Laboratories leave gas chromatographs running overnight and through weekends, and need samples injected without an operator. They need a liquid autosampler, fixed on the chromatograph's top, that draws from capped vials with a microsyringe, rinses it and injects through the inlet's septum. It must notice a missing vial, keep its needle raised when power fails, and be run from its own keys and display. It works indoors, among solvent drips and warm air from the oven. Dealers install and repair it on site with hand tools.

The maker is an instrument firm with machining, sheet-metal, welding and electronics shops. Its suppliers cast, forge, mould, stamp, extrude, print, coat and stock standard motion parts.

Left and right are as seen from the rear.

| Item | Target or limit |
|---|---|
| Volume | 400 a year |
| Samples per loading | at least 160 crimp vials, 7 × 40 mm |
| Wash bottles | two, 22 × 30 mm |
| Syringe | 10 µL, 60 mm stroke, needle 0.64 × 43 mm, up to 30 g |
| Volume setting | steps of 5 nL or finer |
| Piercing a septum | 20 N |
| Mounting threads, M5 | two rows 391 mm apart, at 0, 121 and 187 mm from the rear; one more 290 mm left of the left row, at 133.5 mm |
| Inlet | 69 mm right of the left row, at 133.5 ± 2.5 mm; top 25 mm high; needle to enter 30 mm or more |
| Vial to inlet, crossing | 2 s at most |
| Size in any position, without cables | 950 wide, 350 deep, 520 mm high |
| Mass | 13 kg at most |
| Hands | 100 N rearward on the highest point or the keys; 30 N down on a vial under the needle |
| Supply | 230 V, 108 W |
| Safety | IEC 61010-1 |

## Design

**One line for the needle**

The samples set the plan. A single ring of 160 vials at 10 mm pitch is 160 × 10 / π = 509 mm across, too much for a depth of 350 mm. Several rings need a second movement anyway, so I use a grid of 20 × 10 places at 10 mm, 200 in all. At that pitch the 10 mm nose of a needle guide still clears the neighbouring 7.2 mm cap by 1.4 mm.

Either the needle crosses the grid both ways, or the grid moves under it. The first stacks two slides under the syringe tower, and a hand leaning on the tower loads both. I let the tower run left and right and the tray front to back. Wash bottles, inlet and the row in use then share one line, so the support can stand under it: two acetal glides, 80 mm either side of the middle. The table runs 0.08 mm above them and settles on them when the needle presses.

Measured from the tray's middle, the bottles are at -143 and -169 mm and the inlet is at +220. The tower travels from -170 to +230, the tray from -2 to +92.

**A tower that gets leaned on**

The tower's top is 459 mm up and its guide 167 mm, so 100 N gives 29.2 N m. Two 12 mm rods, 50 mm apart and 550 mm long, would each take 584 N and, even with clamped ends, bend 2.5 mm in opposite directions; the tower's top would then move 29 mm. A size 15 profile rail, screwed to an 8 mm beam wall, has a long block that bears 73 N m.

The rail's screws work harder. The rail tips on its edge, 7.5 mm from their line: 29.2 N m / 7.5 mm = 3.9 kN. Shared by two M3 screws, that is 390 MPa in each, and they have 4.5 mm of thread in aluminium. In places only one lies under the block; alone it would see 774 MPa, past class 8.8's yield of 640. It has to be class 12.9, and its thread worked out; then I want this joint proof-loaded.

The tower's spine is 4.76 mm 6061 plate. Just above the carriage it sees 25.6 N m over 54 × 4.76² / 6 = 204 mm³, or 125 MPa. Higher up, a slot for the belt arm leaves 19.5 mm of width, which alone would reach 247 MPa, close to yield. A cheek plate on edge, which also carries the lift motor, and the screwed-on cover share the bending there. How much they relieve the slot's lower end has to be worked out, then tested.

For the crossing, a screw of 8 mm lead would need 1,875 rpm at 250 mm/s, where a stepper has little torque left. A toothed belt at 40 mm a turn needs 375 rpm. Accelerating about 2.5 kg at 5 m/s² takes 12.5 N, against the 26 N that the 6 mm belt bears. The tray weighs little and moves 94 mm, so a size 17 stepper with an 8 mm lead screw serves it at 80 mm/s.

**A thin needle and a septum**

The needle is the weakest member. Fixed in the barrel and steadied in the guide's 0.7 mm bore, it has 38 mm free when it meets a cap: 2.05 π² × 193,000 × 0.00824 / 38² = 22 N to buckle, against 20 N to pierce. Without the guide it would fail. The guide is sprung over 47.5 mm; its cup centres the cap, and its springs strip the vial off with 3.4 N as the needle leaves. When a vial lifts the guide by 2.5 mm, one of its rods cuts a light beam, 12 mm into the slide's stroke. Over an empty place the guide's body lands on neighbouring caps after 14 mm, and would cut the beam at 16.8 mm. So over the tray the controller reads the switch at 15 mm: an uncut beam then means no vial.

At full depth the lift takes 20 N for piercing, 6.3 N for the guide and 6.4 N net for the balance springs, 33 N in all. A 0.39 N m motor on a 6.37 mm pitch radius holds 61 N, and I expect 45 N at full speed. The lift belt is 10 mm wide and bears 43 N. The slide runs on two 6 mm rods, with bushes 97.5 mm apart.

Two long springs hold the slide up without power, which saves a brake and its leads. They pull 4.9 N at the top against a slide of 4.8 N.

The plunger has a size 11 stepper with a 6 mm lead screw and an anti-backlash nut. With 400 half steps a turn, a step is 0.015 mm, or 2.5 nL. The barrel snaps into acetal clips and the plunger's button slides into a T-slot, so a syringe changes without tools.

**Drips, mains and moving leads**

A closed table shields the tray's screw. Two pleated fabric bellows close the beam's opening, and a bulkhead with a shelf parts the mains from the tray bay. Beam and tower carry 24 V at most. A 20-core flat cable feeds the tower; 390 mm hangs free, where the far end asks for 325 mm. The stop key clears a latch that cuts the motors' 24 V.

**Making 400 a year**

This volume suits cut and folded sheet, sawn bar and milled blocks. The frame is welded 6061 bar, drilled after welding so that distortion does not shift the holes. Walls and panels are laser-cut 5052. The hood is punched 304 with formed louvres; the tower's cover is folded and welded 304. The beam is a 6063 profile, since its bellows tracks run the full length. The eight keys make 3,200 pieces a year, enough for one mould.

The Y drive is built between its two supports, then base and walls close round it. That chassis goes on the frame; slots in its foot rails give 3 mm each way to meet the inlet. The left mounting screw lies under a wash bottle, so the pocket's floor has a 10 mm hole for screw and key. The beam follows with rail, belt and carriage fitted, then electronics, hood, bellows and keypad. The tower is built aside. For service its cover comes off with six screws, and the tower itself with three, reached through a slot in the syringe slide.

**Against the brief**

- Volume: suited; the beam's die and the keys' mould are the main tooling.
- Samples: met, 200. Wash bottles: met, two pockets of 22.5 mm.
- Syringe: met, with 60 mm of plunger travel. One of 30 g outweighs the springs by 0.1 N at the top, so without power the slide may sink about 2 mm. The needle's tip starts 21 mm above the vials' caps, so it still stays 19 mm clear of them. Each 1 % that the springs lack adds 1 mm, so their drawing must limit it.
- Volume setting: met, 2.5 nL; accuracy to be tested.
- Piercing: drive sufficient, needle margin only 10 %; to be tested.
- Missing vial: noticed at 15 mm, 3 mm after a vial would have cut the beam and 1.8 mm before neighbouring caps could; to be tested.
- Mounting: met, 5.5 mm holes in rows 391.3 mm apart, one 290 mm left. Inlet: met, 35 mm deep, with 3 mm of adjustment.
- Crossing: met by calculation, 315 / 250 plus ramps = 1.3 s from the farthest vial.
- Size: met, 864 × 316 × 476 mm with the tray out, the needle fully down and screw heads counted.
- Mass: estimated at 11 kg; to be weighed.
- Hand on tower or keys: open, rail screws and the spine at its slot first to be worked out, then tested. On a vial: one glide takes about 30 × 95 / 80 = 36 N at the outer column; to be tested.
- Supply: met by calculation. The 3 A fuse limits the 24 V side to 72 W, about 85 W from the mains at 85 % efficiency.
- Keys and display: met, eight keys and 16 × 2 characters.
- Drips and warm air: open. Acetone attacks the ABS keys and acrylic display filter, so they must become acetal and glass. Temperatures in the fanless box, and at the acetal clip that comes within 12 mm of the inlet, have to be worked out.
- IEC 61010-1: missed at the needle, the rest to be assessed. The tray bay is open and the model has no guard, which eases access but lets the needle pierce a hand. Before release, a clear guard must cover the needle's whole way from wash bottles to inlet, within the 34 mm of depth and about 2 kg that the brief leaves, with a switch that keeps the stop key's latch cleared while it is open. Still to be worked out are how it lets the tower pass and the tray run out 92 mm, yet keeps a hand from reaching in beside the tower, and how it opens within that depth.

Two more points stay open. Only the controller stops the needle over the tray, 3.6 mm above a vial's inner floor; a fault there bends needles. A latch that frees the full stroke only at the inlet has yet to be designed. And the slide plate runs 2.1 mm ahead of the spine, while I estimate that belt pull bends it 0.5 to 1.2 mm toward it. The first towers must show that gap under load.

design.py (build123d, millimetres) builds the pieces and their assembly, and ends with product, the parts list, where each made piece names the folder of its shop programs. Its other words: bodies: what moves as one, the first standing still; joins: how the copies of a body hold; joints: a tree, each at 0 in the pose drawn; after: joints that move first; stops: copies that meet at the end of a range; couples: gears, screws, belts and cables; springs: their two ends; cables: drawn only; order: each copy with the way it comes from, and how far; show: about six seconds of the product at work; slings: cloth or cord fast to two bodies; in_place: wound, tied or threaded where it sits; yearly: how many are made in a year; spec: the ratings, loads, sizes and flows of such a product; turn: leaves its place by turning; drives: what moves each axis; tools: tool points with their payload; unit: two parts of one bought reducer or screw. Part 1 of 4:

FILE: design.py
"""Liquid autosampler for a gas chromatograph.

Axes: X, the tower along the beam; Y, the vial tray; Z, the syringe slide; P, the plunger.
The datum is the floor under the middle of the beam's rear face; +y is the keypad side.
Pieces that occur once take their sizes from that datum, so that mating holes come from one list.
"""

import math
from functools import cache

from build123d import *


# ---------------------------------------------------------------- sizes

# Stock sheet and plate
SKIN, THIN, SHEET, STOUT, WALL, STIFF, PLATE, QUARTER, BLOCK, SLAB = 0.91, 1.21, 1.52, 2.28, 3.04, 3.42, 4.76, 6.35, 7.94, 9.53
BEND_R = {SKIN: 1, THIN: 1.3, SHEET: 1.6, STOUT: 2.4, WALL: 3.8}
RELIEF = 1.5
LEAD_IN = 0.4
PRESS_FIT, SLIP_FIT, RUNNING_FIT = -0.03, 0.03, 0.1  # pins in reamed holes; bonded ball bushes and dowels; rods in acetal
LIGHT_PRESS, CLOSE_FIT = -0.01, 0.01  # slender rods and dowels that are shut in; rods and dowels that go in by hand
DOWEL_SLOT = 0.6  # between the centres of the slot that takes the second dowel of a pair
WASHERS = {3: (3.2, 7, 0.5), 4: (4.3, 9, 0.8)}  # ISO 7089
WASHER_T = WASHERS[3][2]
PCB, STANDOFF_D = 1.6, 4.2  # the hole of self-clinching M3 standoffs and nuts

# Mounting frame
BAR_W, BAR_H = 12.7, 25.4
FRAME_HALF, FRAME_END, FRAME_REAR, FRAME_FRONT = 145, 549, -129, 143
BAR_Y = FRAME_FRONT - BAR_W
LEDGE_Y = FRAME_REAR + WALL
STUB_X, STUB_Y = FRAME_HALF - BAR_W / 2, 43
CROSS_X = (FRAME_HALF + BAR_W / 2, FRAME_END - BAR_W / 2)
MOUNT_HOLES, MOUNT_D = (-67, 54, 120), 5.5  # for M5 screws into the chromatograph's top
RAIL_W, RAIL_H, RAIL_Y = 14.287, 12.7, (-122.5, 39.5)
RAIL_FIXINGS, RAIL_ADJUST = (-92, 31), 3  # slots let the box move so far each way, to bring the needle over the inlet
RAIL_Z = BAR_H - RAIL_H / 2

# Electronics box
BOX_HALF, BOX_REAR, BOX_TOP, BOX_FOOT = 130, -126, 233, 9
BOX_IN = BOX_HALF - WALL
RIDGE_Y, EAVES_Z, HEM_Z = -63, 169, 124
ROOF_ANGLE = math.atan2(BOX_TOP - EAVES_Z, RIDGE_Y - BOX_REAR)
LOUVRE_X, LOUVRE_FIRST, LOUVRE_PITCH, LOUVRE_COUNT = -84.5, 14, 15, 5
LOUVRE_L, LOUVRE_W, LOUVRE_H = 59, 7, 4
HOOD_NOTCH = (-1, 25, -15)  # the flat cable's way in
PANEL_OUT = BOX_REAR + SKIN
PANEL_IN = PANEL_OUT + SHEET
PANEL_Z = (27, 136)
REAR_FLANGE, REAR_FLANGE_Z = 15.5, (28, 160)
BEAM_FLANGE, BEAM_FLANGE_Z = 20, (139, 228)
LIP_Y, LIP_Z, APRON_LIP = 84, 56, 9
WALL_HOLE = {1: (-23, 182), -1: (-23, 118)}  # grommets
BULKHEAD_Y, BULKHEAD_Z, BULKHEAD_FLANGE, SHELF_Z = -42, (61, 218), 17, 52.5
BULKHEAD_REAR = BULKHEAD_Y - STOUT
BULKHEAD_HOLES, RIBBON_SILL = ((108, 182), (108, 118)), 221.5
GROMMET_HOLE, GROMMET_BORE, BUSH_HOLE, BUSH_BORE = 16, 12, 12.7, 11  # a 2.5 mm plug, 5.7 x 7.5 in section, passes either endwise
SUPPLY_AT, SUPPLY_SIZE, SUPPLY_HOLES = (-71.5, 122.5), (129, 97, 30), (105, 77)
SUPPLY_SCREW_IN = 2  # a screw that enters deeper can touch live parts
EARTH_AT, PANEL_EARTH_AT = (-108, 204), (-33, 48)  # the second stud lies behind the rating plate
EARTH_STUD_L, TAG_T, EARTH_NUT_H = 16, 0.8, 4.6
MAINS_CLIP_AT, INLET_TABS = (-83, 163.5), (-12, 0, 12)
BOARD_SIZE, BOARD_HOLES, BOARD_STANDOFF = (110, 70), (102, 62), 10
BOARD_Y = BULKHEAD_Y - BOARD_STANDOFF
DRIVER_AT, CONTROLLER_AT = (41, 181), (41, 105)
DRIVER_SOCKETS = {"power": (-46, -17), "tower": (-29, 27), "x motor": (40, 20), "y motor": (38, -27), "link": (0, -27)}
CONTROLLER_SOCKETS = {"link": (0, 27), "keypad": (38, 16), "x home": (41, 5), "y home": (0, -29), "serial": (20, -29), "ready": (39, -19), "remote": (-20, -29)}

# Rear panel
INLET_AT, INLET_SIZE = (-13, 102), (56, 40)
DSUB_25, DSUB_15 = 47.04, 33.32  # screw pitches of IEC 60807-3 D-sub shells B and A
SERIAL_AT, INTERFACE_AT = ((70.5, 113), (70.5, 95)), (107, 102.5)
REMOTE_AT, NIPPLE_AT, NIPPLE_HOLE = (30.5, 92), ((-91, 57), (91, 57)), 8.2
NIPPLE_SEAL = (8.2, 11.5, 1)  # DIN 7603 copper ring for M8
RATING_AT, RATING_SIZE, RATING_T = (-14, 44), (50, 26), 0.46

# Y axis
Y_AXIS_Z, Y_ROD_X, Y_ROD_D, Y_LEAD = 31, 50, 8, 8
Y_REAR, Y_FRONT, SUPPORT_TOP = -86, 62, 42
Y_CARRIAGE_Y, Y_CARRIAGE_Z, Y_CARRIAGE_HALF = (-73, -33), (20, 45), 62
Y_BUSH, BUMPER_H, BUMPER_X = (8, 15, 45), 3, 30  # long bushes, each with two ball cages, take the tray's overhang
Y_RANGE = [Y_REAR + BLOCK + BUMPER_H - Y_CARRIAGE_Y[0], Y_FRONT - BUMPER_H - Y_CARRIAGE_Y[1]]
SUPPORT_MID = Y_FRONT + BLOCK / 2
TABLE_TOP, TABLE_WING_Y, TABLE_FLAG = Y_CARRIAGE_Z[1] + WALL, -34, (75, -58)
GLIDE_X, GLIDE_STEM, GLIDE_TIGHT, GLIDE_HEAD, GLIDE_H, GLIDE_L = 80, 4, 0.05, 6.35, 1.4, 7
Y_HOME_AT, Y_HOME_NOTCH = (TABLE_FLAG[0] + 4, TABLE_FLAG[1] - 1), (85, 93, 4)

# Tray and wash station
NEEDLE_Y = 66.5
TRAY_COLUMNS, TRAY_ROWS, TRAY_PITCH, VIAL_HOLE, VIAL_SEAT = 20, 10, 10, 7.4, 4.2  # for 7 x 40 crimp vials
TRAY_Y = NEEDLE_Y - (TRAY_ROWS - 1) * TRAY_PITCH / 2
TRAY_HALF, TRAY_DEEP, TRAY_SKIRT, SPACER_X, SPACER_Y, SPACER_H = 107, 56, 23, 102.5, 40, 22
TRAY_PINS = ((-SPACER_X, TRAY_Y), (SPACER_X, TRAY_Y + 15))  # one is off the middle, so that the tray goes on one way only
TRAY_MARK, TRAY_MARK_D = (102, NEEDLE_Y + 2), 2.2  # beside place 1
TRAY_FLOOR = TABLE_TOP + WALL
TRAY_TOP = TRAY_FLOOR + SPACER_H + SHEET
SAMPLE_AT = (85, NEEDLE_Y - TRAY_PITCH)
WASH_X, WASH_END, WASH_HALF, WASH_Z, WASH_D, WASH_FLOOR = (-143, -169), -183, 16, (44, 69), 22.5, 47
WASH_ACCESS = 10  # the left mounting screw and its key go in through the inner pocket's floor

# Beam and X axis
BEAM_HALF, BEAM_DEEP, BEAM_Z, CAP_T = 314, 33, (132, 233), 3
BEAM_END = BEAM_HALF - CAP_T
BEAM_BACK, BEAM_SIDE, BEAM_LIP, BEAM_NOSE_R = 8, 3, 2.5, 8
OPENING_Z = (143, 204)
TRACK_Y, TRACK_DEEP, TRACK_LIP = (22.5, 31.8), 2.5, 1.2  # the bellows' edges run in sill and lintel
PLUG_X, PLUG_Y = 296, 21
# Miniature profile rail of size 15 (MGN15H); its long block bears 73 N m about the rail
X_RAIL_Z, X_RAIL_X, X_RAIL_W, X_RAIL_H, X_RAIL_PITCH, X_RAIL_END, X_RAIL_SINK = 167, (-225, 265), 15, 10, 40, 25, 4.5
X_BLOCK_L, X_BLOCK_W, X_BLOCK_H, X_BLOCK_GAP, X_BLOCK_HOLES = 58.8, 32, 16, 4, 25
X_SEAT_W, X_SEAT_Y = 16, BEAM_BACK - 0.4  # milled flat for the rail
X_BLOCK_Y = X_SEAT_Y + X_BLOCK_H
CARRIAGE_HALF, CARRIAGE_RIB_Y, CARRIAGE_FLAG = 30, 12.2, (15, 1.5)
X_RANGE = [-170, 230]
X_MOTOR_X, X_BELT_Z, X_CENTRES = 275, 192.5, 550
X_IDLER_X = X_MOTOR_X - X_CENTRES
X_BUFFER, X_BUFFER_PIN = (3.8, 8, 10), (4, 16)  # bore, outside and length of the rubber; its pin
X_HOME_AT, X_HOME_SPACER = (X_RANGE[0] - CARRIAGE_HALF + 3, BEAM_BACK + 3), 3  # the wall locates the switch and keeps its nuts from turning
BELLOWS_Y, BELLOWS_T, BELLOWS_R, PLEATS = (23.1, 31.2), 0.2, 0.2, 34
BELLOWS_L, BELLOWS_Z = BEAM_END - CARRIAGE_HALF, (OPENING_Z[0] - TRACK_DEEP + 0.25, OPENING_Z[1] + TRACK_DEEP - 0.25)
HEADER_X, HEADER_Z, HEADER_FLANGE, HEADER_HOLES = (235, -283), 154.5, 4, 42
CLIP_X, CLIP_Z = (148.5, 231.5), 191.5

# Belt drives of X and Z: 2 mm round-tooth belt on pulleys of 20 teeth
BELT_PITCH, PULLEY_TEETH = 2, 20
X_BELT_W, Z_BELT_W = 6, 10  # their working pulls are 26 and 43 N
PITCH_R = PULLEY_TEETH * BELT_PITCH / (2 * math.pi)
BELT_BACK, BELT_LAND, BELT_TOOTH = PITCH_R + 0.38, PITCH_R - 0.25, 0.7
X_IDLER_W, Z_IDLER_W = 9, 13
IDLER_HALF, IDLER_TAIL, IDLER_BOSS, IDLER_CLAMPS, IDLER_ADJUST = 6, -31, (9.5, 14.5), (-24, -15), 2
BELT_PLANE, Z_IDLER_SPACER = WALL + X_IDLER_W / 2, 3
IDLER_H = BELT_PLANE + 3.5
IDLER_RELIEF = 9.5  # in the wall, for the tip of the idler's screw
PULLEY_HUB, PULLEY_PLAY = 8, 0.5  # the belt's play to each flange
COMB_L, COMB_H, COMB_SCREW, COMB_PITCH, COMB_GROOVES = 16, 8, 4.2, 9, 7
COMB_GROOVE, COMB_KEEPER, POCKET_PLAY, Z_COMB_W = (1.3, BELT_TOOTH + 0.1), 0.8, 0.3, 11.7
X_BELT_Y = BEAM_BACK + BELT_PLANE
X_POCKET_Y = X_BELT_Y + X_BELT_W / 2 + POCKET_PLAY
X_BUFFERS = [(end + s * (COMB_L + X_BUFFER[1]) / 2, X_BELT_Z) for s, end in zip((-1, 1), X_RANGE)]

# Motors: NEMA flanges 23, 17 and 11
M23_SIDE, M23_HOLES, M23_PILOT, M23_FLANGE, M23_L, M23_SHAFT, M23_FLAT = 56.4, 47.14, 38.1, 5.5, 39, 6.35, 2.675
M17_SIDE, M17_HOLES, M17_L = 42.3, 31, 34
M11_SIDE, M11_HOLES, M11_L = 28.2, 23, 32
SMALL_PILOT = 22

# Slotted light barriers for the home of X, Y and Z: height, the slot's two faces and the pitch of the screws
FORK_H, FORK_SLOT, FORK_HOLES = 12, (3.5, 8.5), 14
SENSOR_L = 15  # reflective, for the plunger
VIAL_SWITCH, VIAL_SLOT = (6, 11, 9.5), (5, 5)  # a slotted light barrier astride a guide rod; its slot's width and floor
BEAM_PILOT, P_PILOT = M23_PILOT + 0.1, SMALL_PILOT + 0.1

# Tower
TOWER_HALF, TOWER_REAR, TOWER_FRONT, TOWER_Z, TOWER_STEP = 29, -36, 75, (95, 459), 238
TOWER_IN, CAP_Z = TOWER_HALF - SKIN, TOWER_Z[1] - SKIN
# The cover goes on with play all round, and its screws then draw it against three pads on the spine and the foot plate's right edge
COVER_PLAY, COVER_LEAD, COVER_HOLE, CAP_BLEND = 1.1, 1.5, 4.2, 0.6
COVER_PADS, PAD_FLAT, PAD_RAMP = (260, 385, 440), 10, 3
INNER_HALF, INNER_REAR, INNER_FRONT = TOWER_IN - COVER_PLAY, TOWER_REAR + SKIN + COVER_PLAY, TOWER_FRONT - SKIN - COVER_PLAY
WINDOW_HALF, WINDOW_Z = 17.5, (113, 261)
SPINE_Y = BEAM_DEEP + 1
SPINE_FRONT, SPINE_MID = SPINE_Y + PLATE, SPINE_Y + PLATE / 2
SEAM_Y = (-28, 39.5)
SPINE_ROWS = (170, 180, 197)
CHEEK_X, CHEEK_Y = -INNER_HALF, (INNER_REAR, 41)
CHEEK_IN = CHEEK_X + PLATE
FOOT_TOP, HEAD_Z = 103.5, CAP_Z - SLAB  # the spine's ends, milled square in one set-up
CHEEK_TOP = HEAD_Z - 0.5  # clear of the head plate
SEAT_DOWEL, SEAT_DOWEL_AT = (2.5, 8), (17.5, SPINE_MID)
SEAT_DOWEL_IN = SEAT_DOWEL[1] / 2 + 0.3
Z_MOTOR_Y, Z_MOTOR_Z, Z_CENTRES = 10, 267, 165
Z_BELT_X = CHEEK_IN + WALL + Z_IDLER_SPACER + Z_IDLER_W / 2
Z_POCKET_X = Z_BELT_X + Z_BELT_W / 2 + POCKET_PLAY
Z_ROD_X, Z_ROD_Y, Z_ROD_D, Z_ROD_Z, Z_BUSH = 19.5, 54, 6, (97.5, 457.5), (6, 12, 19)
Z_RANGE, Z_OVERRUN = [-125, 1], 2.5  # the needle goes in to its full depth in an inlet whose nut stands 20 high or more
ARM_Z, ARM_INSET, ARM_WEB, ARM_FLAG = 412, 6.9, 3.2, (27, 29, 435)  # on the rubber stops, comb and arm are 4 above the pulley and 2.5 under the idler
Z_HOME_AT = (2, ARM_FLAG[2] - 2)
LEAD_HOLE, LOOP_CLIP_AT, ARM_CLIP_Y = (6, ARM_Z), (20.8, 345), 27
TOWER_BOARD_AT, TOWER_BOARD_SIZE, TOWER_BOARD_HOLES = (-17.5, 353), (33, 76), (0, 68)
TOWER_SOCKETS = {"ribbon": (-10, -6), "z motor": (6, -23), "p motor": (6, 23), "z home": (8, 13), "p home": (8, 3), "vial": (8, -7)}
TOWER_BOARD_X = CHEEK_X + BOARD_STANDOFF
Z_LEAD_HOLE = (-11.5, 303.5)
BALANCE_AT = (21.5, 67.5)

# Syringe slide and plunger drive
SLIDE_Y, SLIDE_HALF = 40.9, 21  # 2.1 ahead of the spine; the belt's 35 N bend plate and rods toward it by 0.5 to 1.2
SLIDE_FRONT, BLOCK_FRONT, BLOCK_HALF, BLOCK_H, UPPER_H = SLIDE_Y + STIFF, 72, 26.6, 19.05, 17
BLOCK_DOWEL, BLOCK_DOWEL_X = (2.5, 6), 15.5
LOWER_Z = 232
LOWER_TOP = LOWER_Z + BLOCK_H
P_Y, P_LEAD, P_STROKE, P_TOP, P_PIN_AT, P_PIN_L = 58.7, 6, 60, 266, (12, 59), 92
P_NUT_T, P_NUT_HOLES, P_TONGUE_X = 3, 13, (-5, 2.5)
UPPER_Z = P_TOP + P_NUT_T + 2.5 + P_STROKE
UPPER_TOP = UPPER_Z + UPPER_H
# 10 µL syringe with a needle of gauge 23s; held in the guide's bore, it buckles at 22 N at the least and 44 N when clamped
BARREL_D, BARREL_Z, NEEDLE_D, NEEDLE_L, SYRINGE_FLANGE, BUTTON_Z, BUTTON_T = 6.6, 153, 0.64, 43, 2, 254, 2.3
FLANGE_STEP_Y, FLANGE_SEAT, SYRINGE_LEAD, PLUNGER_WAY = NEEDLE_Y - 5, LOWER_Z + SYRINGE_FLANGE, 1, 3.6
LEAF_T, LEAF_R, LEAF_HALF, LEAF_REAR, LEAF_RISE, LEAF_TIP = 0.46, 2, 7.5, 45.5, (7.5, 10), (4, 30)  # the legs either side of its crest: length and angle
LEAF_FREE = 4  # degrees that it is bent further than it sits: 0.5 mm and 9 N at the crest
NOSE_Y, T_SLOT, T_SLOT_HALF, T_SLOT_Y = NEEDLE_Y + 4.5, 2.5, 4.5, (NEEDLE_Y - 3.2, NEEDLE_Y - 1.4)
DETENT_THREAD, DETENT_L, DETENT_BALL, DETENT_OUT = 4, 9, 2.5, 0.5  # the ball, 0.8 proud when free, holds the button down with 6 N
CLIP_HALF, CLIP_NARROW, CLIP_ROOT, CLIP_TIP, CLIP_THROAT, CLIP_JAW, CLIP_SEAT = 13.5, 6.3, 56, 71.5, 5.8, 4.9, 6.5
BARREL_CLIP_Z, BARREL_SEAT_Z = 220.5, 157
SEAT_TOP = BARREL_SEAT_Z + BLOCK
GUIDE_ROD_AT, GUIDE_ROD_L, GUIDE_ROD_SEAT, GUIDE_TOP, GUIDE_T, PIN_D = (9.5, 52), 147, 5, 109.5, QUARTER, 3  # behind the barrel, which leaves 14 for a finger each side
GUIDE_REAR = GUIDE_ROD_AT[1] - PIN_D / 2 - 4
GUIDE_TRAVEL = BARREL_SEAT_Z - GUIDE_TOP
GUIDE_NOSE, GUIDE_SPIGOT, GUIDE_FUNNEL, GUIDE_CUP, GUIDE_BORE = (10, 5.5), (8, 3.5), 7.4, (9.4, 118), 0.7
COLLAR_D, COLLAR_H, SPRING_POCKET = 7, 5, 13
ANCHOR_H, ANCHOR_TAB = 5, 3
# Springs: wire, outer diameter, active coils, free length, fitted length
GUIDE_SPRING = (0.4, 5.2, 50, 105, LOWER_Z + SPRING_POCKET - SEAT_TOP - COLLAR_H)  # the pair strips the vial with 3 N and more, and gives 6.3 N at most
BALANCE_SPRING = (0.7, 10, 104, 90, HEAD_Z - LOWER_TOP - 2 * ANCHOR_H)  # the pair gives 4.9 N at the top and 11 N at the bottom, with 830 MPa in the hooks; the slide weighs 4.8 N

# Keypad
KEYPAD_W, KEYPAD_H, KEYPAD_DEEP, KEYPAD_LEAN, KEYPAD_CORNER = 111, 101, 26, 17, (-257.5, 71.3, 244)
DISPLAY_Y, DISPLAY_SIZE = 26.8, (66, 16)
KEY_SIZE, KEY_X, KEY_Y, KEY_PROUD, KEY_GAP = (17, 13), (-32.5, -11.5, 11.5, 32.5), (0.8, -20.2), 1.6, 0.5
KEY_STEM, KEY_TRAVEL = 3.5, 0.3
KEY_RIM, OVERLAY_T, FILTER_T, KEYPAD_STANDOFF, SWITCH_H = 1.5, 0.5, 1.5, 16, 13
KEYPAD_BOARD, KEYPAD_HOLES, KEYPAD_SOCKET = (102, 94), (93, 86), (-24, -40)
BRACKET_HALF, KEYPAD_FIXING = KEYPAD_W / 2 - SHEET - 0.05, (30, -21.5)
LCD_HOLES, LCD_HEADER, LCD_SPACER = (75, 31), (-12.95, 15.5), 5
BACK_SPACER = 6
BACK_Z = -KEYPAD_STANDOFF - PCB - BACK_SPACER
LCD_Z = -KEYPAD_STANDOFF + LCD_SPACER + PCB

# Flat cable of 28 AWG, 1 A a core: 390 is free beyond the clamp, and the far end of X takes 325 at a radius of 35
RIBBON_CORES, RIBBON_PITCH, RIBBON_Y, RIBBON_CLAMP_X, RIBBON_PLUG_Z = 20, 1, 16, -17, 304
RIBBON_Z = BEAM_Z[1] + 1.7

# Far plug of the interface cable
FAR_PLUG_H, FAR_PLUG_SCREWS, FAR_PLUG_SINK, FAR_PLUG_SCREW = 16, ((-3, -23), (3, 19)), 1.5, (2.5, 10)

# ---------------------------------------------------------------- modelling helpers

X, Y, Z = Vector(1, 0, 0), Vector(0, 1, 0), Vector(0, 0, 1)
WAY = {"X": X, "Y": Y, "Z": Z}
BASE = (Align.CENTER, Align.CENTER, Align.MIN)
HUNG = (Align.CENTER, Align.CENTER, Align.MAX)
CUT = Mode.SUBTRACT
PITCH = {2: 0.4, 2.5: 0.45, 3: 0.5, 4: 0.7, 8: 1.25}
CLEARANCE = {2: 2.4, 2.5: 2.9, 3: 3.4, 4: 4.5}
HEADS = {"ISO4762": {2: (3.8, 2), 2.5: (4.5, 2.5), 3: (5.5, 3), 4: (7, 4)}, "ISO7380": {2.5: (4.7, 1.4), 3: (5.7, 1.65), 4: (7.6, 2.2)},
         "ISO10642": {2.5: (5.6, 1.55), 3: (6.72, 1.86), 4: (8.96, 2.48)}}
CAP, BUTTON, SUNK, GRUB = "ISO4762", "ISO7380", "ISO10642", "ISO4026"
SIDES = (-1, 1)
SHALLOW = (1.6, 3.2)  # spare pitches of a blind thread in a thin wall


def place(at, z=Z, x=None):
    return Location(Plane(origin=at, z_dir=z, x_dir=x))


def across(axis, at):
    """The sketch plane square to an axis: (y, z) across X, (x, z) across Y, (x, y) across Z."""
    return {"X": Plane.YZ.offset(at), "Y": Plane.XZ.offset(-at), "Z": Plane.XY.offset(at)}[axis]


def outline(*corners):
    """A sketch through corners (u, v), or (u, v, radius) where they are rounded."""
    with BuildSketch() as sketch:
        Polygon(*[c[:2] for c in corners], align=None)
        for radius in sorted({c[2] for c in corners if len(c) == 3} - {0}):
            wanted = [c[:2] for c in corners if c[2:] == (radius,)]
            fillet([v for v in sketch.vertices() if any(math.dist((v.X, v.Y), c) < 1e-4 for c in wanted)], radius)
    return sketch.sketch


def oblong(u0, u1, v0, v1, radius=0):
    return outline((u0, v0, radius), (u1, v0, radius), (u1, v1, radius), (u0, v1, radius))


def window(at, size, radius=0):
    return oblong(at[0] - size[0] / 2, at[0] + size[0] / 2, at[1] - size[1] / 2, at[1] + size[1] / 2, radius)


def mirrored(*corners):
    """A sketch that is symmetric about u = 0, from its right half."""
    return outline(*corners, *[(-c[0], *c[1:]) for c in corners[::-1]])


def folded(t, *path, radius=None):
    """The section of a bent strip. Its face follows the path, and the metal lies to the left."""
    radius, points = radius or BEND_R[t], [Vector(*p) for p in path]
    ways = [(b - a).normalized() for a, b in zip(points, points[1:])]
    face, back = [], []
    for p, before, after in zip(points, [ways[0], *ways], [*ways, ways[-1]]):
        q, turn = p + Z.cross(before + after) * (t / (1 + before.dot(after))), before.cross(after).Z
        radii = (0, 0) if abs(turn) < 1e-6 else (radius + t, radius) if turn > 0 else (radius, radius + t)
        face.append((p.X, p.Y, radii[0]))
        back.append((q.X, q.Y, radii[1]))
    return outline(*face, *back[::-1])


def prism(axis, a, b, sketch, mode=Mode.ADD):
    """Extrudes a sketch along an axis from a to b."""
    extrude(sketch.moved(across(axis, min(a, b)).location), amount=abs(b - a), dir=WAY[axis], mode=mode)


def turned(*profile, mode=Mode.ADD):
    """Revolves a profile of (radius, z) about z."""
    revolve(outline(*profile).moved(Plane.XZ.location), Axis.Z, mode=mode)


def bore(axis, mouth, end, d, *centres, lead=0):
    """Holes along an axis; lead is 1 for a lead-in at the mouth, 2 for one at both ends."""
    way, depth = WAY[axis] * math.copysign(1, end - mouth), abs(end - mouth)
    with Locations(*[place(across(axis, mouth).from_local_coords(c), way) for c in centres]):
        Cylinder(d / 2, depth, align=BASE, mode=CUT)
        if lead:
            Cone(d / 2 + LEAD_IN, d / 2, LEAD_IN, align=BASE, mode=CUT)
        if lead == 2:
            with Locations((0, 0, depth)):
                Cone(d / 2, d / 2 + LEAD_IN, LEAD_IN, align=HUNG, mode=CUT)


def dowel_seats(axis, mouth, end, d, slot, hole):
    """For two dowels in a line along x: a reamed hole that places the piece and a short slot that keeps it from turning, both with a lead-in."""
    way, width = WAY[axis] * math.copysign(1, end - mouth), d + SLIP_FIT
    bore(axis, mouth, end, d + CLOSE_FIT, hole, lead=1)
    for wider, depth, taper in ((0, abs(end - mouth), 0), (2 * LEAD_IN, LEAD_IN, 45)):
        with BuildSketch(Plane(across(axis, mouth).from_local_coords(slot), X, way)) as seat:
            SlotCenterToCenter(DOWEL_SLOT, width + wider)
        extrude(seat.sketch, amount=depth, taper=taper, mode=CUT)


def grid(at, size):
    return [(at[0] + i * size[0] / 2, at[1] + j * size[1] / 2) for i in SIDES for j in SIDES]


def pair(u, v):
    return [(-u, v), (u, v)]


def seats(axis, at, out, *centres):
    """Places on a face across an axis, with their z along the axis (out = 1) or against it."""
    return [place(across(axis, at).from_local_coords(c), WAY[axis] * out) for c in centres]


@cache
def make_screw(standard, d, length):
    across_head, high = HEADS.get(standard, {}).get(d, (d, 0))
    r, tip = across_head / 2, [(0, -length), (0.38 * d, -length), (d / 2, 0.12 * d - length)]
    head = {CAP: [(d / 2, 0), (r, 0), (r, 0.9 * high), (0.92 * r, high), (0, high)],
            BUTTON: [(d / 2, 0), (r, 0), (r, 0.15 * high), (0.78 * r, 0.68 * high), (0.45 * r, high), (0, high)],
            SUNK: [(d / 2, -high), (r, 0), (0, 0)], GRUB: [(d / 2, 0), (0, 0)]}[standard]
    key = {CAP: {2: 1.5, 2.5: 2, 3: 2.5, 4: 3}[d], GRUB: d / 2}.get(standard, math.floor(d) / 2 + 0.5)
    with BuildPart() as screw:
        turned(*tip, *head)
        with BuildSketch(Plane.XY.offset(head[-1][1])):
            RegularPolygon(key / 2, 6, major_radius=False)
        extrude(amount=-0.4 * d, mode=CUT)
    return screw.part


class Screws:
    """Like screws, each placed by the seat of its head; they cut their own holes in the piece that is being built."""

    def __init__(self, standard, d, length, places):
        self.standard, self.d, self.length, self.places = standard, d, length, places

    def below(self, depth):
        return Locations(*[p * Pos(0, 0, -depth) for p in self.places])

    def clear(self, depth, start=0, d=None):
        with self.below(start):
            Cylinder((d or CLEARANCE[self.d]) / 2, depth, align=HUNG, mode=CUT)
            if self.standard == SUNK and not start:
                across_head, high = HEADS[SUNK][self.d]
                Cone(self.d / 2, across_head / 2, high, align=HUNG, mode=CUT)

    def counterbore(self, d, depth):
        with self.below(0):
            Cylinder(d / 2, depth, align=BASE, mode=CUT)

    def tap_through(self, start, depth):
        with self.below(start):
            Cylinder(self.d / 2, depth, align=HUNG, mode=CUT)

    def clinch(self, start, depth):
        with self.below(start):
            Cylinder(STANDOFF_D / 2, depth, align=HUNG, mode=CUT)

    def tap(self, start, spare=(2, 5)):
        """A blind thread and its core hole, which run so many pitches past the screw's tip."""
        pitch = PITCH[self.d]
        with self.below(start):
            Cylinder(self.d / 2, self.length - start + spare[0] * pitch, align=HUNG, mode=CUT)
            Cylinder((self.d - pitch) / 2, self.length - start + spare[1] * pitch, align=HUNG, mode=CUT)

    def washers(self):
        return [p * Pos(0, 0, -WASHERS[self.d][2]) * sleeve(*WASHERS[self.d]) for p in self.places]

    def copies(self):
        return [p * make_screw(self.standard, self.d, self.length) for p in self.places]


# ---------------------------------------------------------------- places of units and screws

LEAN = math.radians(KEYPAD_LEAN)
KEYPAD_OUT, KEYPAD_UP = Vector(0, math.cos(LEAN), math.sin(LEAN)), Vector(0, -math.sin(LEAN), math.cos(LEAN))
KEYPAD_PLANE = Plane(origin=Vector(KEYPAD_CORNER) - KEYPAD_UP * (KEYPAD_H / 2), x_dir=-X, z_dir=KEYPAD_OUT)
KEYPAD = KEYPAD_PLANE.location
KEYS = [(x, y) for x in KEY_X for y in KEY_Y]
X_MOTOR = place((X_MOTOR_X, 0, X_BELT_Z), Y, -X)
Z_MOTOR = place((CHEEK_X, Z_MOTOR_Y, Z_MOTOR_Z), X, -Y)
X_PULLEY = X_MOTOR * Pos(0, 0, X_BELT_Y - X_BELT_W / 2 - PULLEY_PLAY - PULLEY_HUB)
Z_PULLEY = Z_MOTOR * Pos(0, 0, Z_BELT_X - CHEEK_X - Z_BELT_W / 2 - PULLEY_PLAY - PULLEY_HUB)
X_IDLER = place((X_IDLER_X, BEAM_BACK, X_BELT_Z), Y, -X)
Z_IDLER = place((CHEEK_IN, Z_MOTOR_Y, Z_MOTOR_Z + Z_CENTRES), X, Z)
X_COMB = place((0, X_POCKET_Y - BLOCK / 2, X_BELT_Z - BELT_LAND), -Z, X)
Z_COMB = place((Z_POCKET_X - Z_COMB_W / 2, Z_MOTOR_Y + BELT_LAND, ARM_Z), Y, -Z)
Y_MOTOR, P_MOTOR = place((0, Y_REAR, Y_AXIS_Z), Y, -X), place((0, P_Y, UPPER_TOP), -Z, -Y)
ARM_X = (CHEEK_IN + ARM_INSET, Z_POCKET_X + ARM_WEB)
ARM_ROWS = (ARM_Z - COMB_PITCH / 2, ARM_Z + COMB_PITCH / 2)
SPACERS = grid((0, TRAY_Y), (2 * SPACER_X, 2 * SPACER_Y))
BOARD_POSTS = [*grid(DRIVER_AT, BOARD_HOLES), *grid(CONTROLLER_AT, BOARD_HOLES)]
TOWER_POSTS = [(TOWER_BOARD_AT[0], TOWER_BOARD_AT[1] + s * TOWER_BOARD_HOLES[1] / 2) for s in SIDES]
LCD_POSTS = pair(LCD_HOLES[0] / 2, DISPLAY_Y - LCD_HOLES[1] / 2)
JACK_POSTS = [*[(x + s * DSUB_25 / 2, z) for x, z in SERIAL_AT for s in SIDES], *[(INTERFACE_AT[0], INTERFACE_AT[1] + s * DSUB_15 / 2) for s in SIDES]]
SPINE_DOWELS = pair(20, SPINE_ROWS[1])
LOWER_DOWELS, UPPER_DOWELS = pair(BLOCK_DOWEL_X, LOWER_Z + BLOCK_H / 2), pair(BLOCK_DOWEL_X, UPPER_Z + UPPER_H / 2)
X_RAIL_HOLES = [(x, X_RAIL_Z) for x in range(X_RAIL_X[0] + X_RAIL_END, X_RAIL_X[1], X_RAIL_PITCH)]
FORKS = [place((*X_HOME_AT, BEAM_Z[0] + BEAM_SIDE + X_HOME_SPACER), Z, X), place((*Y_HOME_AT, SHELF_Z), -Z, -Y), place((Z_HOME_AT[0], SPINE_Y, Z_HOME_AT[1]), -Y, Z)]  # X, Y, Z
FORK_FEET = [[at * Pos(s * FORK_HOLES / 2, 0, 0) for s in SIDES] for at in FORKS]
# Both stand on the lower block, which keeps them from turning
P_SENSOR = place((sum(P_TONGUE_X) / 2, SLIDE_FRONT, LOWER_TOP + SENSOR_L / 2), Y, -Z)  # the plunger carriage's tongue passes it
VIAL_SENSOR = place((GUIDE_ROD_AT[0], SLIDE_FRONT, LOWER_TOP + VIAL_SWITCH[0] / 2), Y, -Z)  # the rod's tip cuts its beam when a vial has lifted the guide by 2.5


def behind(at, depth):
    """The seat of a screw that enters a unit's mounting face through a wall."""
    return at * Pos(0, 0, -depth) * Rot(180, 0, 0)


def both_walls(x, out, *centres):
    return [p for s in SIDES for p in seats("X", s * x, s * out, *centres)]


FRAME_SCREWS = Screws(BUTTON, 4, 20, seats("Z", BAR_H + WASHERS[4][2], 1, *[at for y in RAIL_FIXINGS for at in pair(STUB_X, y)]))
RAIL_SCREWS = Screws(BUTTON, 4, 12, both_walls(BOX_IN, -1, (-108, RAIL_Z), (-20, RAIL_Z), (16, RAIL_Z)))
SUPPORT_SCREWS = Screws(SUNK, 3, 10, both_walls(BOX_HALF, 1, *[(y, z) for y in (Y_REAR + BLOCK / 2, SUPPORT_MID) for z in (29.5, 37.5)]))
BASE_SCREWS = Screws(BUTTON, 3, 8, seats("Z", BOX_FOOT - SHEET, -1, *pair(100, Y_REAR + BLOCK / 2), *pair(100, SUPPORT_MID)))
APRON_SCREWS = Screws(BUTTON, 3, 5, seats("Z", SUPPORT_TOP + SHEET, 1, *pair(112, SUPPORT_MID)))
Y_MOTOR_SCREWS = Screws(BUTTON, 3, 12, seats("Y", Y_REAR + BLOCK + WASHER_T, 1, *grid((0, Y_AXIS_Z), (M17_HOLES, M17_HOLES))))
Y_ROD_SCREWS = Screws(GRUB, 3, 8, seats("Z", Y_AXIS_Z + Y_ROD_D / 2 + 8, 1, *pair(Y_ROD_X, Y_REAR + BLOCK / 2)))
Y_NUT_SCREWS = Screws(CAP, 3, 10, seats("Y", Y_CARRIAGE_Y[1] + 3.5, 1, *pair(8, Y_AXIS_Z)))
TABLE_SCREWS = Screws(SUNK, 3, 10, seats("Z", TABLE_TOP, 1, *pair(25, -67), *pair(25, -39)))
TRAY_FLOOR_SCREWS = Screws(SUNK, 3, 8, seats("Z", TABLE_TOP, -1, *SPACERS))
TRAY_TOP_SCREWS = Screws(BUTTON, 3, 6, seats("Z", TRAY_TOP, 1, *SPACERS))
WASH_SCREWS = Screws(BUTTON, 3, 8, seats("X", -BOX_IN, 1, (NEEDLE_Y - 12.5, 50), (NEEDLE_Y + 12.5, 50)))
BULKHEAD_SCREWS = Screws(SUNK, 3, 8, both_walls(BOX_HALF, 1, (BULKHEAD_Y - 11, 80), (BULKHEAD_Y - 11, 204)))
SHELF_SCREWS = Screws(BUTTON, 3, 8, seats("Z", SHELF_Z + STOUT, 1, *pair(65, Y_REAR + BLOCK / 2)))
SUPPLY_SCREWS = Screws(BUTTON, 3, 4, seats("Y", BULKHEAD_Y, 1, *grid(SUPPLY_AT, SUPPLY_HOLES[::-1])))
BOARD_SCREWS = Screws(BUTTON, 3, 6, seats("Y", BOARD_Y - PCB, -1, *BOARD_POSTS))
INLET_SCREWS = Screws(BUTTON, 3, 6, seats("Y", PANEL_OUT, -1, *[(INLET_AT[0] + s * 21, INLET_AT[1] - 25) for s in SIDES]))
PANEL_SCREWS = Screws(BUTTON, 3, 6, seats("Y", PANEL_OUT, -1, *pair(121, 63)))
HEM_SCREWS = Screws(BUTTON, 3, 6, seats("Y", BOX_REAR, -1, *pair(121, 130), (0, 130)))
ROOF_SCREWS = Screws(BUTTON, 3, 5, seats("Z", BOX_TOP, 1, *pair(101, -7)))
BEAM_SCREWS = Screws(CAP, 4, 10, seats("Y", -WALL, -1, *pair(117.5, 174), *pair(117.5, 220)))
CAP_SCREWS = Screws(BUTTON, 3, 16, seats("Y", 0, -1, *grid((0, sum(BEAM_Z) / 2), (612, 81))))
X_MOTOR_SCREWS = Screws(CAP, 4, 12, seats("Y", -M23_FLANGE, -1, *grid((X_MOTOR_X, X_BELT_Z), (M23_HOLES, M23_HOLES))))
Z_MOTOR_SCREWS = Screws(CAP, 4, 10, seats("X", CHEEK_X - M23_FLANGE, -1, *grid((Z_MOTOR_Y, Z_MOTOR_Z), (M23_HOLES, M23_HOLES))))
PULLEY_SCREWS = Screws(GRUB, 3, 4, [p * place(way * (r + 4) + Z * 3.5, way) for p in (X_PULLEY, Z_PULLEY) for way, r in ((Y, M23_FLAT), (X, M23_SHAFT / 2))])
X_RAIL_SCREWS = Screws(CAP, 3, 10, seats("Y", X_SEAT_Y + X_RAIL_H - X_RAIL_SINK, 1, *X_RAIL_HOLES))
CARRIAGE_SCREWS = Screws(CAP, 3, 10, seats("Y", X_BLOCK_Y + 6.5, 1, *grid((0, X_RAIL_Z), (X_BLOCK_HOLES, X_BLOCK_HOLES))))
X_IDLER_SCREW = Screws(BUTTON, 4, 12, [X_IDLER * Pos(0, 0, WALL + X_IDLER_W)])
Z_IDLER_SCREW = Screws(BUTTON, 4, 20, [Z_IDLER * Pos(0, 0, WALL + Z_IDLER_SPACER + Z_IDLER_W)])
X_CLAMP_SCREWS, Z_CLAMP_SCREWS = [Screws(BUTTON, 3, 8, [at * Pos(u, 0, WALL + WASHER_T) for u in IDLER_CLAMPS]) for at in (X_IDLER, Z_IDLER)]
X_TENSION_SCREW = Screws(CAP, 3, 20, [X_IDLER * place((IDLER_BOSS[1] + 15.5, 0, BELT_PLANE), X)])
Z_TENSION_SCREW = Screws(SUNK, 3, 16, seats("Z", CAP_Z, 1, (CHEEK_IN + BELT_PLANE, Z_MOTOR_Y)))
X_COMB_SCREWS = Screws(SUNK, 3, 20, seats("Y", SPINE_Y, 1, *pair(COMB_PITCH / 2, X_BELT_Z - BELT_LAND + COMB_SCREW)))
Z_COMB_SCREWS = Screws(BUTTON, 3, 12, seats("X", ARM_X[1], 1, *[(Z_MOTOR_Y + BELT_LAND - COMB_SCREW, z) for z in ARM_ROWS]))
HEADER_SCREWS = Screws(BUTTON, 3, 8, seats("Y", -HEADER_FLANGE, -1, *[(x + s * HEADER_HOLES / 2, HEADER_Z) for x in HEADER_X for s in SIDES]))
X_SENSOR_SCREWS = Screws(SUNK, 3, 16, [behind(at, BEAM_SIDE + X_HOME_SPACER) for at in FORK_FEET[0]])
Y_SENSOR_SCREWS = Screws(BUTTON, 3, 6, [at * Pos(0, 0, FORK_SLOT[0]) for at in FORK_FEET[1]])
Z_SENSOR_SCREWS = Screws(BUTTON, 3, 8, [at * Pos(0, 0, FORK_SLOT[0]) for at in FORK_FEET[2]])
P_SENSOR_SCREW, VIAL_SENSOR_SCREW = [Screws(SUNK, 3, 8, [behind(at, STIFF)]) for at in (P_SENSOR, VIAL_SENSOR)]
BRACKET_SCREWS = Screws(BUTTON, 2.5, 4, seats("Y", BEAM_DEEP + SHEET, 1, *grid((KEYPAD_CORNER[0], 179), (76, 85))))
KEYPAD_SCREWS = Screws(BUTTON, 3, 5, [KEYPAD * p for p in both_walls(KEYPAD_W / 2, 1, *pair(*KEYPAD_FIXING))])
BACK_SCREWS = Screws(BUTTON, 3, 5, [KEYPAD * p for p in seats("Z", BACK_Z - SKIN, -1, *grid((0, 0), KEYPAD_HOLES))])
LCD_SCREWS = Screws(CAP, 2, 12, [KEYPAD * p for p in seats("Z", LCD_Z, 1, *LCD_POSTS)])
SPINE_SCREWS = Screws(SUNK, 4, 12, seats("Y", SPINE_FRONT, 1, *[(0, z) for z in SPINE_ROWS]))
FOOT_SCREWS = Screws(BUTTON, 3, 12, seats("Z", FOOT_TOP - QUARTER, -1, *pair(23, SPINE_MID)))
HEAD_SCREWS = Screws(SUNK, 3, 16, seats("Z", CAP_Z, 1, (-10, SPINE_MID), (12, SPINE_MID)))
CHEEK_SCREWS = Screws(SUNK, 3, 10, seats("X", CHEEK_X, -1, (SPINE_MID, 262), (SPINE_MID, 322), (SPINE_MID, 436)))
FLOOR_SCREWS = Screws(BUTTON, 3, 5, seats("Y", SPINE_Y - THIN, -1, (-4, 247), (20, 247)))
Z_ROD_SCREWS = Screws(GRUB, 3, 4, both_walls(Z_ROD_X + Z_ROD_D / 2 + 4, 1, (Z_ROD_Y, HEAD_Z + SLAB / 2)))
TOWER_BOARD_SCREWS = Screws(BUTTON, 3, 6, seats("X", TOWER_BOARD_X + PCB, 1, *TOWER_POSTS))
PLUG_SCREWS = Screws(CAP, 3, 8, seats("X", CHEEK_X - 3.5, -1, (RIBBON_Y - 15.5, RIBBON_PLUG_Z), (RIBBON_Y + 15.5, RIBBON_PLUG_Z)))
COVER_SIDE_SCREWS = Screws(BUTTON, 3, 6, seats("X", TOWER_HALF, 1, *[(SPINE_MID, z) for z in COVER_PADS]))
COVER_FOOT_SCREWS = Screws(BUTTON, 3, 6, seats("X", TOWER_HALF, 1, (NEEDLE_Y, FOOT_TOP - QUARTER / 2)))
COVER_TOP_SCREWS = Screws(BUTTON, 3, 6, seats("Z", TOWER_Z[1], 1, *pair(20, 43)))
BLOCK_SCREWS = Screws(SUNK, 3, 8, seats("Y", SLIDE_Y, -1, *pair(4, LOWER_Z + 11.5), *pair(4, UPPER_Z + UPPER_H / 2)))
CLIP_SCREWS = Screws(SUNK, 2.5, 10, seats("Y", SLIDE_Y, -1, *pair(3.5, BARREL_CLIP_Z + BLOCK / 2), *pair(3.5, BARREL_SEAT_Z + BLOCK / 2)))
LEAF_SCREWS = Screws(BUTTON, 2.5, 5, seats("Z", LOWER_Z - LEAF_T, -1, *pair(3.4, LEAF_REAR + 3.5)))
COLLAR_SCREWS = Screws(GRUB, 2, 3, seats("Y", GUIDE_ROD_AT[1] + PIN_D / 2 + 3, 1, *pair(GUIDE_ROD_AT[0], SEAT_TOP + COLLAR_H / 2)))
GUIDE_SCREWS = Screws(GRUB, 2.5, 4, seats("Y", GUIDE_REAR, -1, *pair(GUIDE_ROD_AT[0], GUIDE_TOP - GUIDE_T / 2)))
ARM_SCREWS = Screws(BUTTON, 3, 10, seats("Y", SLIDE_FRONT, 1, *[(sum(ARM_X) / 2, z) for z in ARM_ROWS]))
P_MOTOR_SCREWS = Screws(CAP, 2.5, 20, seats("Z", UPPER_Z, -1, *grid((0, P_Y), (M11_HOLES, M11_HOLES))))
P_NUT_SCREWS = Screws(CAP, 2.5, 10, seats("Z", P_TOP + P_NUT_T, 1, *pair(P_NUT_HOLES / 2, P_Y)))
ANCHORS = Screws(GRUB, 3, 5, [*seats("Z", LOWER_TOP, 1, *pair(*BALANCE_AT)), *seats("Z", HEAD_Z, -1, *pair(*BALANCE_AT))])
HEM_MIDDLE = HEM_SCREWS.places[-1]
BULKHEAD_NUTS = [*[behind(p, WALL + STOUT) for p in BULKHEAD_SCREWS.places], *[behind(p, SKIN + STOUT) for p in ROOF_SCREWS.places]]
BRACKET_NUTS = [behind(p, KEYPAD_W / 2 - BRACKET_HALF + SHEET) for p in KEYPAD_SCREWS.places]

# ---------------------------------------------------------------- mounting frame


def make_front_bar():
    with BuildPart() as bar:
        prism("X", -FRAME_HALF, FRAME_END, oblong(-BAR_W / 2, BAR_W / 2, 0, BAR_H))
    return bar.part


def make_cross_bar():
    with BuildPart() as bar:
        prism("Y", FRAME_REAR, BAR_Y, oblong(-BAR_W / 2, BAR_W / 2, 0, BAR_H))
        bore("Z", BAR_H, 0, MOUNT_D, *[(0, y) for y in MOUNT_HOLES])
    return bar.part


def stub(hole):
    with BuildPart() as bar:
        prism("Y", STUB_Y, BAR_Y, oblong(-BAR_W / 2, BAR_W / 2, 0, BAR_H))
        bore("Z", BAR_H, 0, MOUNT_D, (0, hole))
    return bar.part


def make_stub():
    return stub(MOUNT_HOLES[1])


def make_left_stub():
    return stub(NEEDLE_Y)  # its hole lies under the inner wash pocket


def make_ledge():
    with BuildPart() as bar:  # carries a foot rail
        prism("Y", LEDGE_Y, STUB_Y, oblong(-BAR_W / 2, BAR_W / 2, 0, BAR_H - RAIL_H))
        bore("Z", BAR_H - RAIL_H, 0, FRAME_SCREWS.d, *[(0, y) for y in RAIL_FIXINGS])
    return bar.part


def make_rear_strip():
    with BuildPart() as strip:
        prism("Y", 0, WALL, oblong(-FRAME_HALF, FRAME_HALF, 0, BAR_H))
    return strip.part


def make_foot_rail():
    """Symmetric about its middle height, so that it serves on the left when it is turned over."""
    with BuildPart() as rail:
        prism("Y", *RAIL_Y, oblong(0, RAIL_W, -RAIL_H / 2, RAIL_H / 2))
        with BuildSketch():
            with Locations(*[(STUB_X - BOX_HALF, y) for y in RAIL_FIXINGS]):
                SlotCenterToCenter(2 * RAIL_ADJUST, CLEARANCE[4], rotation=90)
        extrude(amount=RAIL_H / 2, both=True, mode=CUT)
        bore("X", 0, RAIL_W, RAIL_SCREWS.d, *[(p.position.Y, 0) for p in RAIL_SCREWS.places[:3]])
    return rail.part


# ---------------------------------------------------------------- electronics box


def side_wall(side):
    outer, inner, bend = side * BOX_HALF, side * BOX_IN, BEND_R[WALL] + WALL
    rear, front, top = PANEL_IN + bend, -bend, BOX_TOP - SKIN
    drop = (SKIN + 0.1) / math.cos(ROOF_ANGLE)
    roof = lambda y: EAVES_Z - drop + (y - BOX_REAR) * math.tan(ROOF_ANGLE)
    ridge, eaves = RIDGE_Y + (top - roof(RIDGE_Y)) / math.tan(ROOF_ANGLE), PANEL_OUT + 0.1
    (low, high), (foot, head), toe = REAR_FLANGE_Z, BEAM_FLANGE_Z, Y_FRONT + BLOCK + 2
    with BuildPart() as wall:
        prism("X", inner, outer, outline(
            (rear + RELIEF, BOX_FOOT), (toe, BOX_FOOT), (toe, BAR_H + 1), (LIP_Y, WASH_Z[0]), (LIP_Y, LIP_Z, 2), (BEAM_DEEP, LIP_Z, 3), (BEAM_DEEP, BEAM_Z[0]),
            (front - RELIEF, BEAM_Z[0]), (front - RELIEF, foot), (front, foot), (front, head), (front - RELIEF, head), (front - RELIEF, top),
            (ridge, top, 2), (eaves, roof(eaves), 2), (eaves, high + 3.5), (rear + RELIEF, high + 3.5), (rear + RELIEF, high), (rear, high), (rear, low), (rear + RELIEF, low)))
        rear_flange = [(side * (BOX_HALF - REAR_FLANGE), PANEL_IN), (outer, PANEL_IN), (outer, rear + 1)]
        beam_flange = [(outer, front - 1), (outer, 0), (side * (BOX_HALF - BEAM_FLANGE), 0)]
        prism("Z", low, high, folded(WALL, *rear_flange[::side]))
        prism("Z", foot, head, folded(WALL, *beam_flange[::side]))
        bore("X", outer, inner, GROMMET_HOLE, WALL_HOLE[side])
        for screws in (RAIL_SCREWS, SUPPORT_SCREWS, BULKHEAD_SCREWS, WASH_SCREWS, BEAM_SCREWS):
            screws.clear(WALL)
        PANEL_SCREWS.tap_through(SHEET, WALL)
        HEM_SCREWS.tap_through(SKIN + SHEET, WALL)
    return wall.part


def make_right_wall():
    return side_wall(1)


def make_left_wall():
    return side_wall(-1)


def make_base():
    half, under = BOX_IN - 0.4, BOX_FOOT - SHEET
    with BuildPart() as base:
        prism("X", -half, half, folded(SHEET, (PANEL_IN + 1, REAR_FLANGE_Z[0] - 0.5), (PANEL_IN + 1, under), (Y_FRONT + BLOCK + 2, under)))
        with BuildSketch(Plane.XY.offset(under)):
            with Locations(*pair(75, -103)):
                with GridLocations(10, 1, 8, 1):
                    SlotOverall(20, 4, rotation=90)  # cooling air comes in here and leaves by the louvres
        extrude(amount=SHEET, mode=CUT)
        BASE_SCREWS.clear(SHEET)
    return base.part

def make_bulkhead():
    (low, high), half, tab = BULKHEAD_Z, BOX_IN - 0.4, 86
    flat, edge, top = BOX_IN - BEND_R[STOUT] - STOUT - RELIEF, BULKHEAD_Y - BULKHEAD_FLANGE, BOX_TOP - SKIN
    with BuildPart() as bulkhead:  # carries supply and boards; with its shelf on the rear support it shuts the mains off from the tray's bay
        prism("Z", low, high, folded(STOUT, (BOX_IN, edge), (BOX_IN, BULKHEAD_Y), (-BOX_IN, BULKHEAD_Y), (-BOX_IN, edge)))
        prism("Y", BULKHEAD_REAR, BULKHEAD_Y, mirrored((flat, low - STOUT), (flat, top - 6.5), (tab - STOUT, top - 6.5), (tab - STOUT, top - 0.5, 1)))
        prism("X", -half, half, folded(STOUT, (Y_REAR, SHELF_Z), (BULKHEAD_Y, SHELF_Z), (BULKHEAD_Y, low - STOUT)))
        for side in SIDES:
            prism("X", side * tab, side * half, folded(STOUT, (-1.5, top), (BULKHEAD_REAR, top), (BULKHEAD_REAR, high + STOUT)))
        prism("Y", BULKHEAD_REAR, BULKHEAD_Y, oblong(*HOOD_NOTCH[:2], RIBBON_SILL, BOX_TOP + 2, 2), CUT)
        bore("Y", BULKHEAD_Y, BULKHEAD_REAR, GROMMET_HOLE, *BULKHEAD_HOLES)
        bore("Y", BULKHEAD_Y, BULKHEAD_REAR, STANDOFF_D, *BOARD_POSTS)
        bore("Y", BULKHEAD_Y, BULKHEAD_REAR, 4 + PRESS_FIT, EARTH_AT)
        SUPPLY_SCREWS.clear(STOUT)
        SHELF_SCREWS.clear(STOUT)
        Y_SENSOR_SCREWS.tap_through(FORK_SLOT[0], STOUT)
        BULKHEAD_SCREWS.clinch(WALL, STOUT)
        ROOF_SCREWS.clinch(SKIN, STOUT)
    return bulkhead.part


def make_rear_panel():
    with BuildPart() as panel:
        prism("Y", PANEL_OUT, PANEL_IN, oblong(-BOX_HALF, BOX_HALF, *PANEL_Z, 1))
        prism("Y", PANEL_OUT, PANEL_IN, window(INLET_AT, [v + 0.5 for v in INLET_SIZE], 1), CUT)
        for at in SERIAL_AT:
            prism("Y", PANEL_OUT, PANEL_IN, window(at, (40.5, 10), 2), CUT)
        prism("Y", PANEL_OUT, PANEL_IN, window(INTERFACE_AT, (10, DSUB_15 - 6.5), 2), CUT)
        bore("Y", PANEL_OUT, PANEL_IN, CLEARANCE[3], *JACK_POSTS)
        bore("Y", PANEL_OUT, PANEL_IN, NIPPLE_HOLE, REMOTE_AT, *NIPPLE_AT)
        INLET_SCREWS.clear(SHEET)
        PANEL_SCREWS.clear(SHEET)
        *corners, middle = [(p.position.X, p.position.Z) for p in HEM_SCREWS.places]
        bore("Y", PANEL_OUT, PANEL_IN, CLEARANCE[3], *corners)
        bore("Y", PANEL_OUT, PANEL_IN, STANDOFF_D, middle)
        bore("Y", PANEL_OUT, PANEL_IN, 4 + PRESS_FIT, PANEL_EARTH_AT)
    return panel.part


def make_rating_plate():
    with BuildPart() as plate:
        prism("Z", 0, RATING_T, window((0, 0), RATING_SIZE, 1.5))
    return plate.part


def louvre_places():
    down = Vector(0, -math.cos(ROOF_ANGLE), -math.sin(ROOF_ANGLE))
    return [place(Vector(LOUVRE_X, RIDGE_Y, BOX_TOP) + down * (LOUVRE_FIRST + k * LOUVRE_PITCH), down.cross(X), X) for k in range(LOUVRE_COUNT)]


def louvre_wedge():
    """A louvre's outside over the sheet's face; it opens toward -y."""
    with BuildPart() as wedge:
        prism("X", -LOUVRE_L / 2, LOUVRE_L / 2, outline((-LOUVRE_W / 2, -SKIN), (LOUVRE_W / 2, -SKIN), (LOUVRE_W / 2, 0), (-LOUVRE_W / 2, LOUVRE_H)))
        prism("Y", -LOUVRE_W, LOUVRE_W, mirrored((LOUVRE_L / 2, -SKIN), (LOUVRE_L / 2, 0), (LOUVRE_L / 2 - LOUVRE_H, LOUVRE_H)), Mode.INTERSECT)
    return wedge.part


def make_hood(louvres=True):
    wedge, (left, right, depth) = louvre_wedge(), HOOD_NOTCH
    with BuildPart() as hood:
        prism("X", -BOX_HALF, BOX_HALF, folded(SKIN, (-0.2, BOX_TOP), (RIDGE_Y, BOX_TOP), (BOX_REAR, EAVES_Z), (BOX_REAR, HEM_Z)))
        prism("Z", BOX_TOP - SKIN, BOX_TOP, oblong(left, right, depth, 1), CUT)
        for at in louvre_places() if louvres else []:
            add(wedge.moved(at))
            add(wedge.moved(at * Pos(0, 0, -SKIN)), mode=CUT)
        HEM_SCREWS.clear(SKIN)
        ROOF_SCREWS.clear(SKIN)
    return hood.part


# ---------------------------------------------------------------- Y axis and tray


def make_rear_support():
    face, (left, right, deep) = Y_REAR + BLOCK, Y_HOME_NOTCH
    with BuildPart() as support:
        prism("Y", Y_REAR, face, oblong(-BOX_IN, BOX_IN, BOX_FOOT, SHELF_Z))
        prism("Y", Y_REAR, face, oblong(left, right, SHELF_Z - deep, SHELF_Z + deep, 2), CUT)  # for the home switch's lead
        bore("Y", Y_REAR, face, SMALL_PILOT + 0.2, (0, Y_AXIS_Z))
        bore("Y", face, Y_REAR, Y_ROD_D + CLOSE_FIT, *pair(Y_ROD_X, Y_AXIS_Z), lead=1)
        Y_MOTOR_SCREWS.clear(BLOCK, WASHER_T)
        Y_ROD_SCREWS.counterbore(CLEARANCE[3], SHELF_Z)
        Y_ROD_SCREWS.tap_through(0, 9)
        SUPPORT_SCREWS.tap(WALL)
        SHELF_SCREWS.tap(STOUT)
        BASE_SCREWS.tap(SHEET)
    return support.part


def make_front_support():
    with BuildPart() as support:
        prism("Y", Y_FRONT, Y_FRONT + BLOCK, oblong(-BOX_IN, BOX_IN, BOX_FOOT, SUPPORT_TOP))
        prism("Y", Y_FRONT, Y_FRONT + BLOCK, mirrored((12, Y_AXIS_Z - 12, 11), (12, SUPPORT_TOP)), CUT)  # room for the nut
        bore("Y", Y_FRONT, Y_FRONT + BLOCK, Y_ROD_D + CLOSE_FIT, *pair(Y_ROD_X, Y_AXIS_Z), lead=1)
        bore("Z", SUPPORT_TOP, SUPPORT_TOP - GLIDE_L, GLIDE_STEM + PRESS_FIT, *pair(GLIDE_X, SUPPORT_MID), lead=1)
        SUPPORT_SCREWS.tap(WALL)
        BASE_SCREWS.tap(SHEET)
        APRON_SCREWS.tap(SHEET)
    return support.part


def make_apron():
    half, front, rear, top = BOX_IN - 0.4, LIP_Y - 5, BULKHEAD_Y + 2, SUPPORT_TOP + SHEET
    with BuildPart() as apron:
        prism("X", -half, half, folded(SHEET, (front, top - APRON_LIP), (front, top), (rear, top)))
        prism("Z", SUPPORT_TOP, top, mirrored((TRAY_HALF - 4, rear - 1), (TRAY_HALF - 4, Y_FRONT - 1, 3), (16, Y_FRONT - 1), (12, SUPPORT_MID + 2, 2)), CUT)  # round carriage and nut
        bore("Z", SUPPORT_TOP, top, CLEARANCE[4], *pair(GLIDE_X, SUPPORT_MID))
        APRON_SCREWS.clear(SHEET)
    return apron.part


def make_glide():
    stem, head = (GLIDE_STEM + GLIDE_TIGHT) / 2, GLIDE_HEAD / 2
    with BuildPart() as glide:  # backs the table when the needle presses; the table covers it over all its travel
        turned((0, -GLIDE_L), (stem - LEAD_IN, -GLIDE_L), (stem, LEAD_IN - GLIDE_L), (stem, 0), (head, 0), (head, GLIDE_H - LEAD_IN), (head - LEAD_IN, GLIDE_H), (0, GLIDE_H))
    return glide.part


def make_tray_carriage():
    rear, front = Y_CARRIAGE_Y
    with BuildPart() as carriage:
        prism("Y", rear, front, oblong(-Y_CARRIAGE_HALF, Y_CARRIAGE_HALF, *Y_CARRIAGE_Z, 2))
        bore("Y", front, rear, Y_BUSH[1] + SLIP_FIT, *pair(Y_ROD_X, Y_AXIS_Z), lead=1)
        bore("Y", front, rear, 10.4, (0, Y_AXIS_Z), lead=1)
        Y_NUT_SCREWS.tap(3.5)
        TABLE_SCREWS.tap(WALL)
    return carriage.part


def make_table():
    low, (flag_x, flag_y) = Y_CARRIAGE_Z[1], TABLE_FLAG
    with BuildPart() as table:  # closed, so that it keeps spills off the lead screw; the step in its rear edge is the home switch's flag
        prism("Z", low, TABLE_TOP, mirrored((Y_CARRIAGE_HALF, Y_CARRIAGE_Y[0], 3), (Y_CARRIAGE_HALF, flag_y, 3), (flag_x, flag_y, 1), (flag_x, TABLE_WING_Y, 3),
                                            (TRAY_HALF, TABLE_WING_Y, 3), (TRAY_HALF, NEEDLE_Y + 8, 3)))
        bore("Z", TABLE_TOP, low, 4 + PRESS_FIT, *TRAY_PINS, lead=1)
        TABLE_SCREWS.clear(WALL)
    return table.part


def vial_holes(z, d, depth):
    with BuildSketch(Plane.XY.offset(z)) as holes:
        with Locations((0, TRAY_Y)):
            with GridLocations(TRAY_PITCH, TRAY_PITCH, TRAY_COLUMNS, TRAY_ROWS):
                Circle(d / 2)
    extrude(holes.sketch, amount=-depth, mode=CUT)


def make_tray_top():
    front, rear, hem = TRAY_Y + TRAY_DEEP, TRAY_Y - TRAY_DEEP, TRAY_TOP - TRAY_SKIRT
    with BuildPart() as top:
        prism("X", -TRAY_HALF, TRAY_HALF, folded(SHEET, (front, hem), (front, TRAY_TOP), (rear, TRAY_TOP), (rear, hem)))
        TRAY_TOP_SCREWS.clear(SHEET)
        bore("Z", TRAY_TOP, TRAY_TOP - SHEET, TRAY_MARK_D, TRAY_MARK)
        vial_holes(TRAY_TOP, VIAL_HOLE, SHEET)
    return top.part
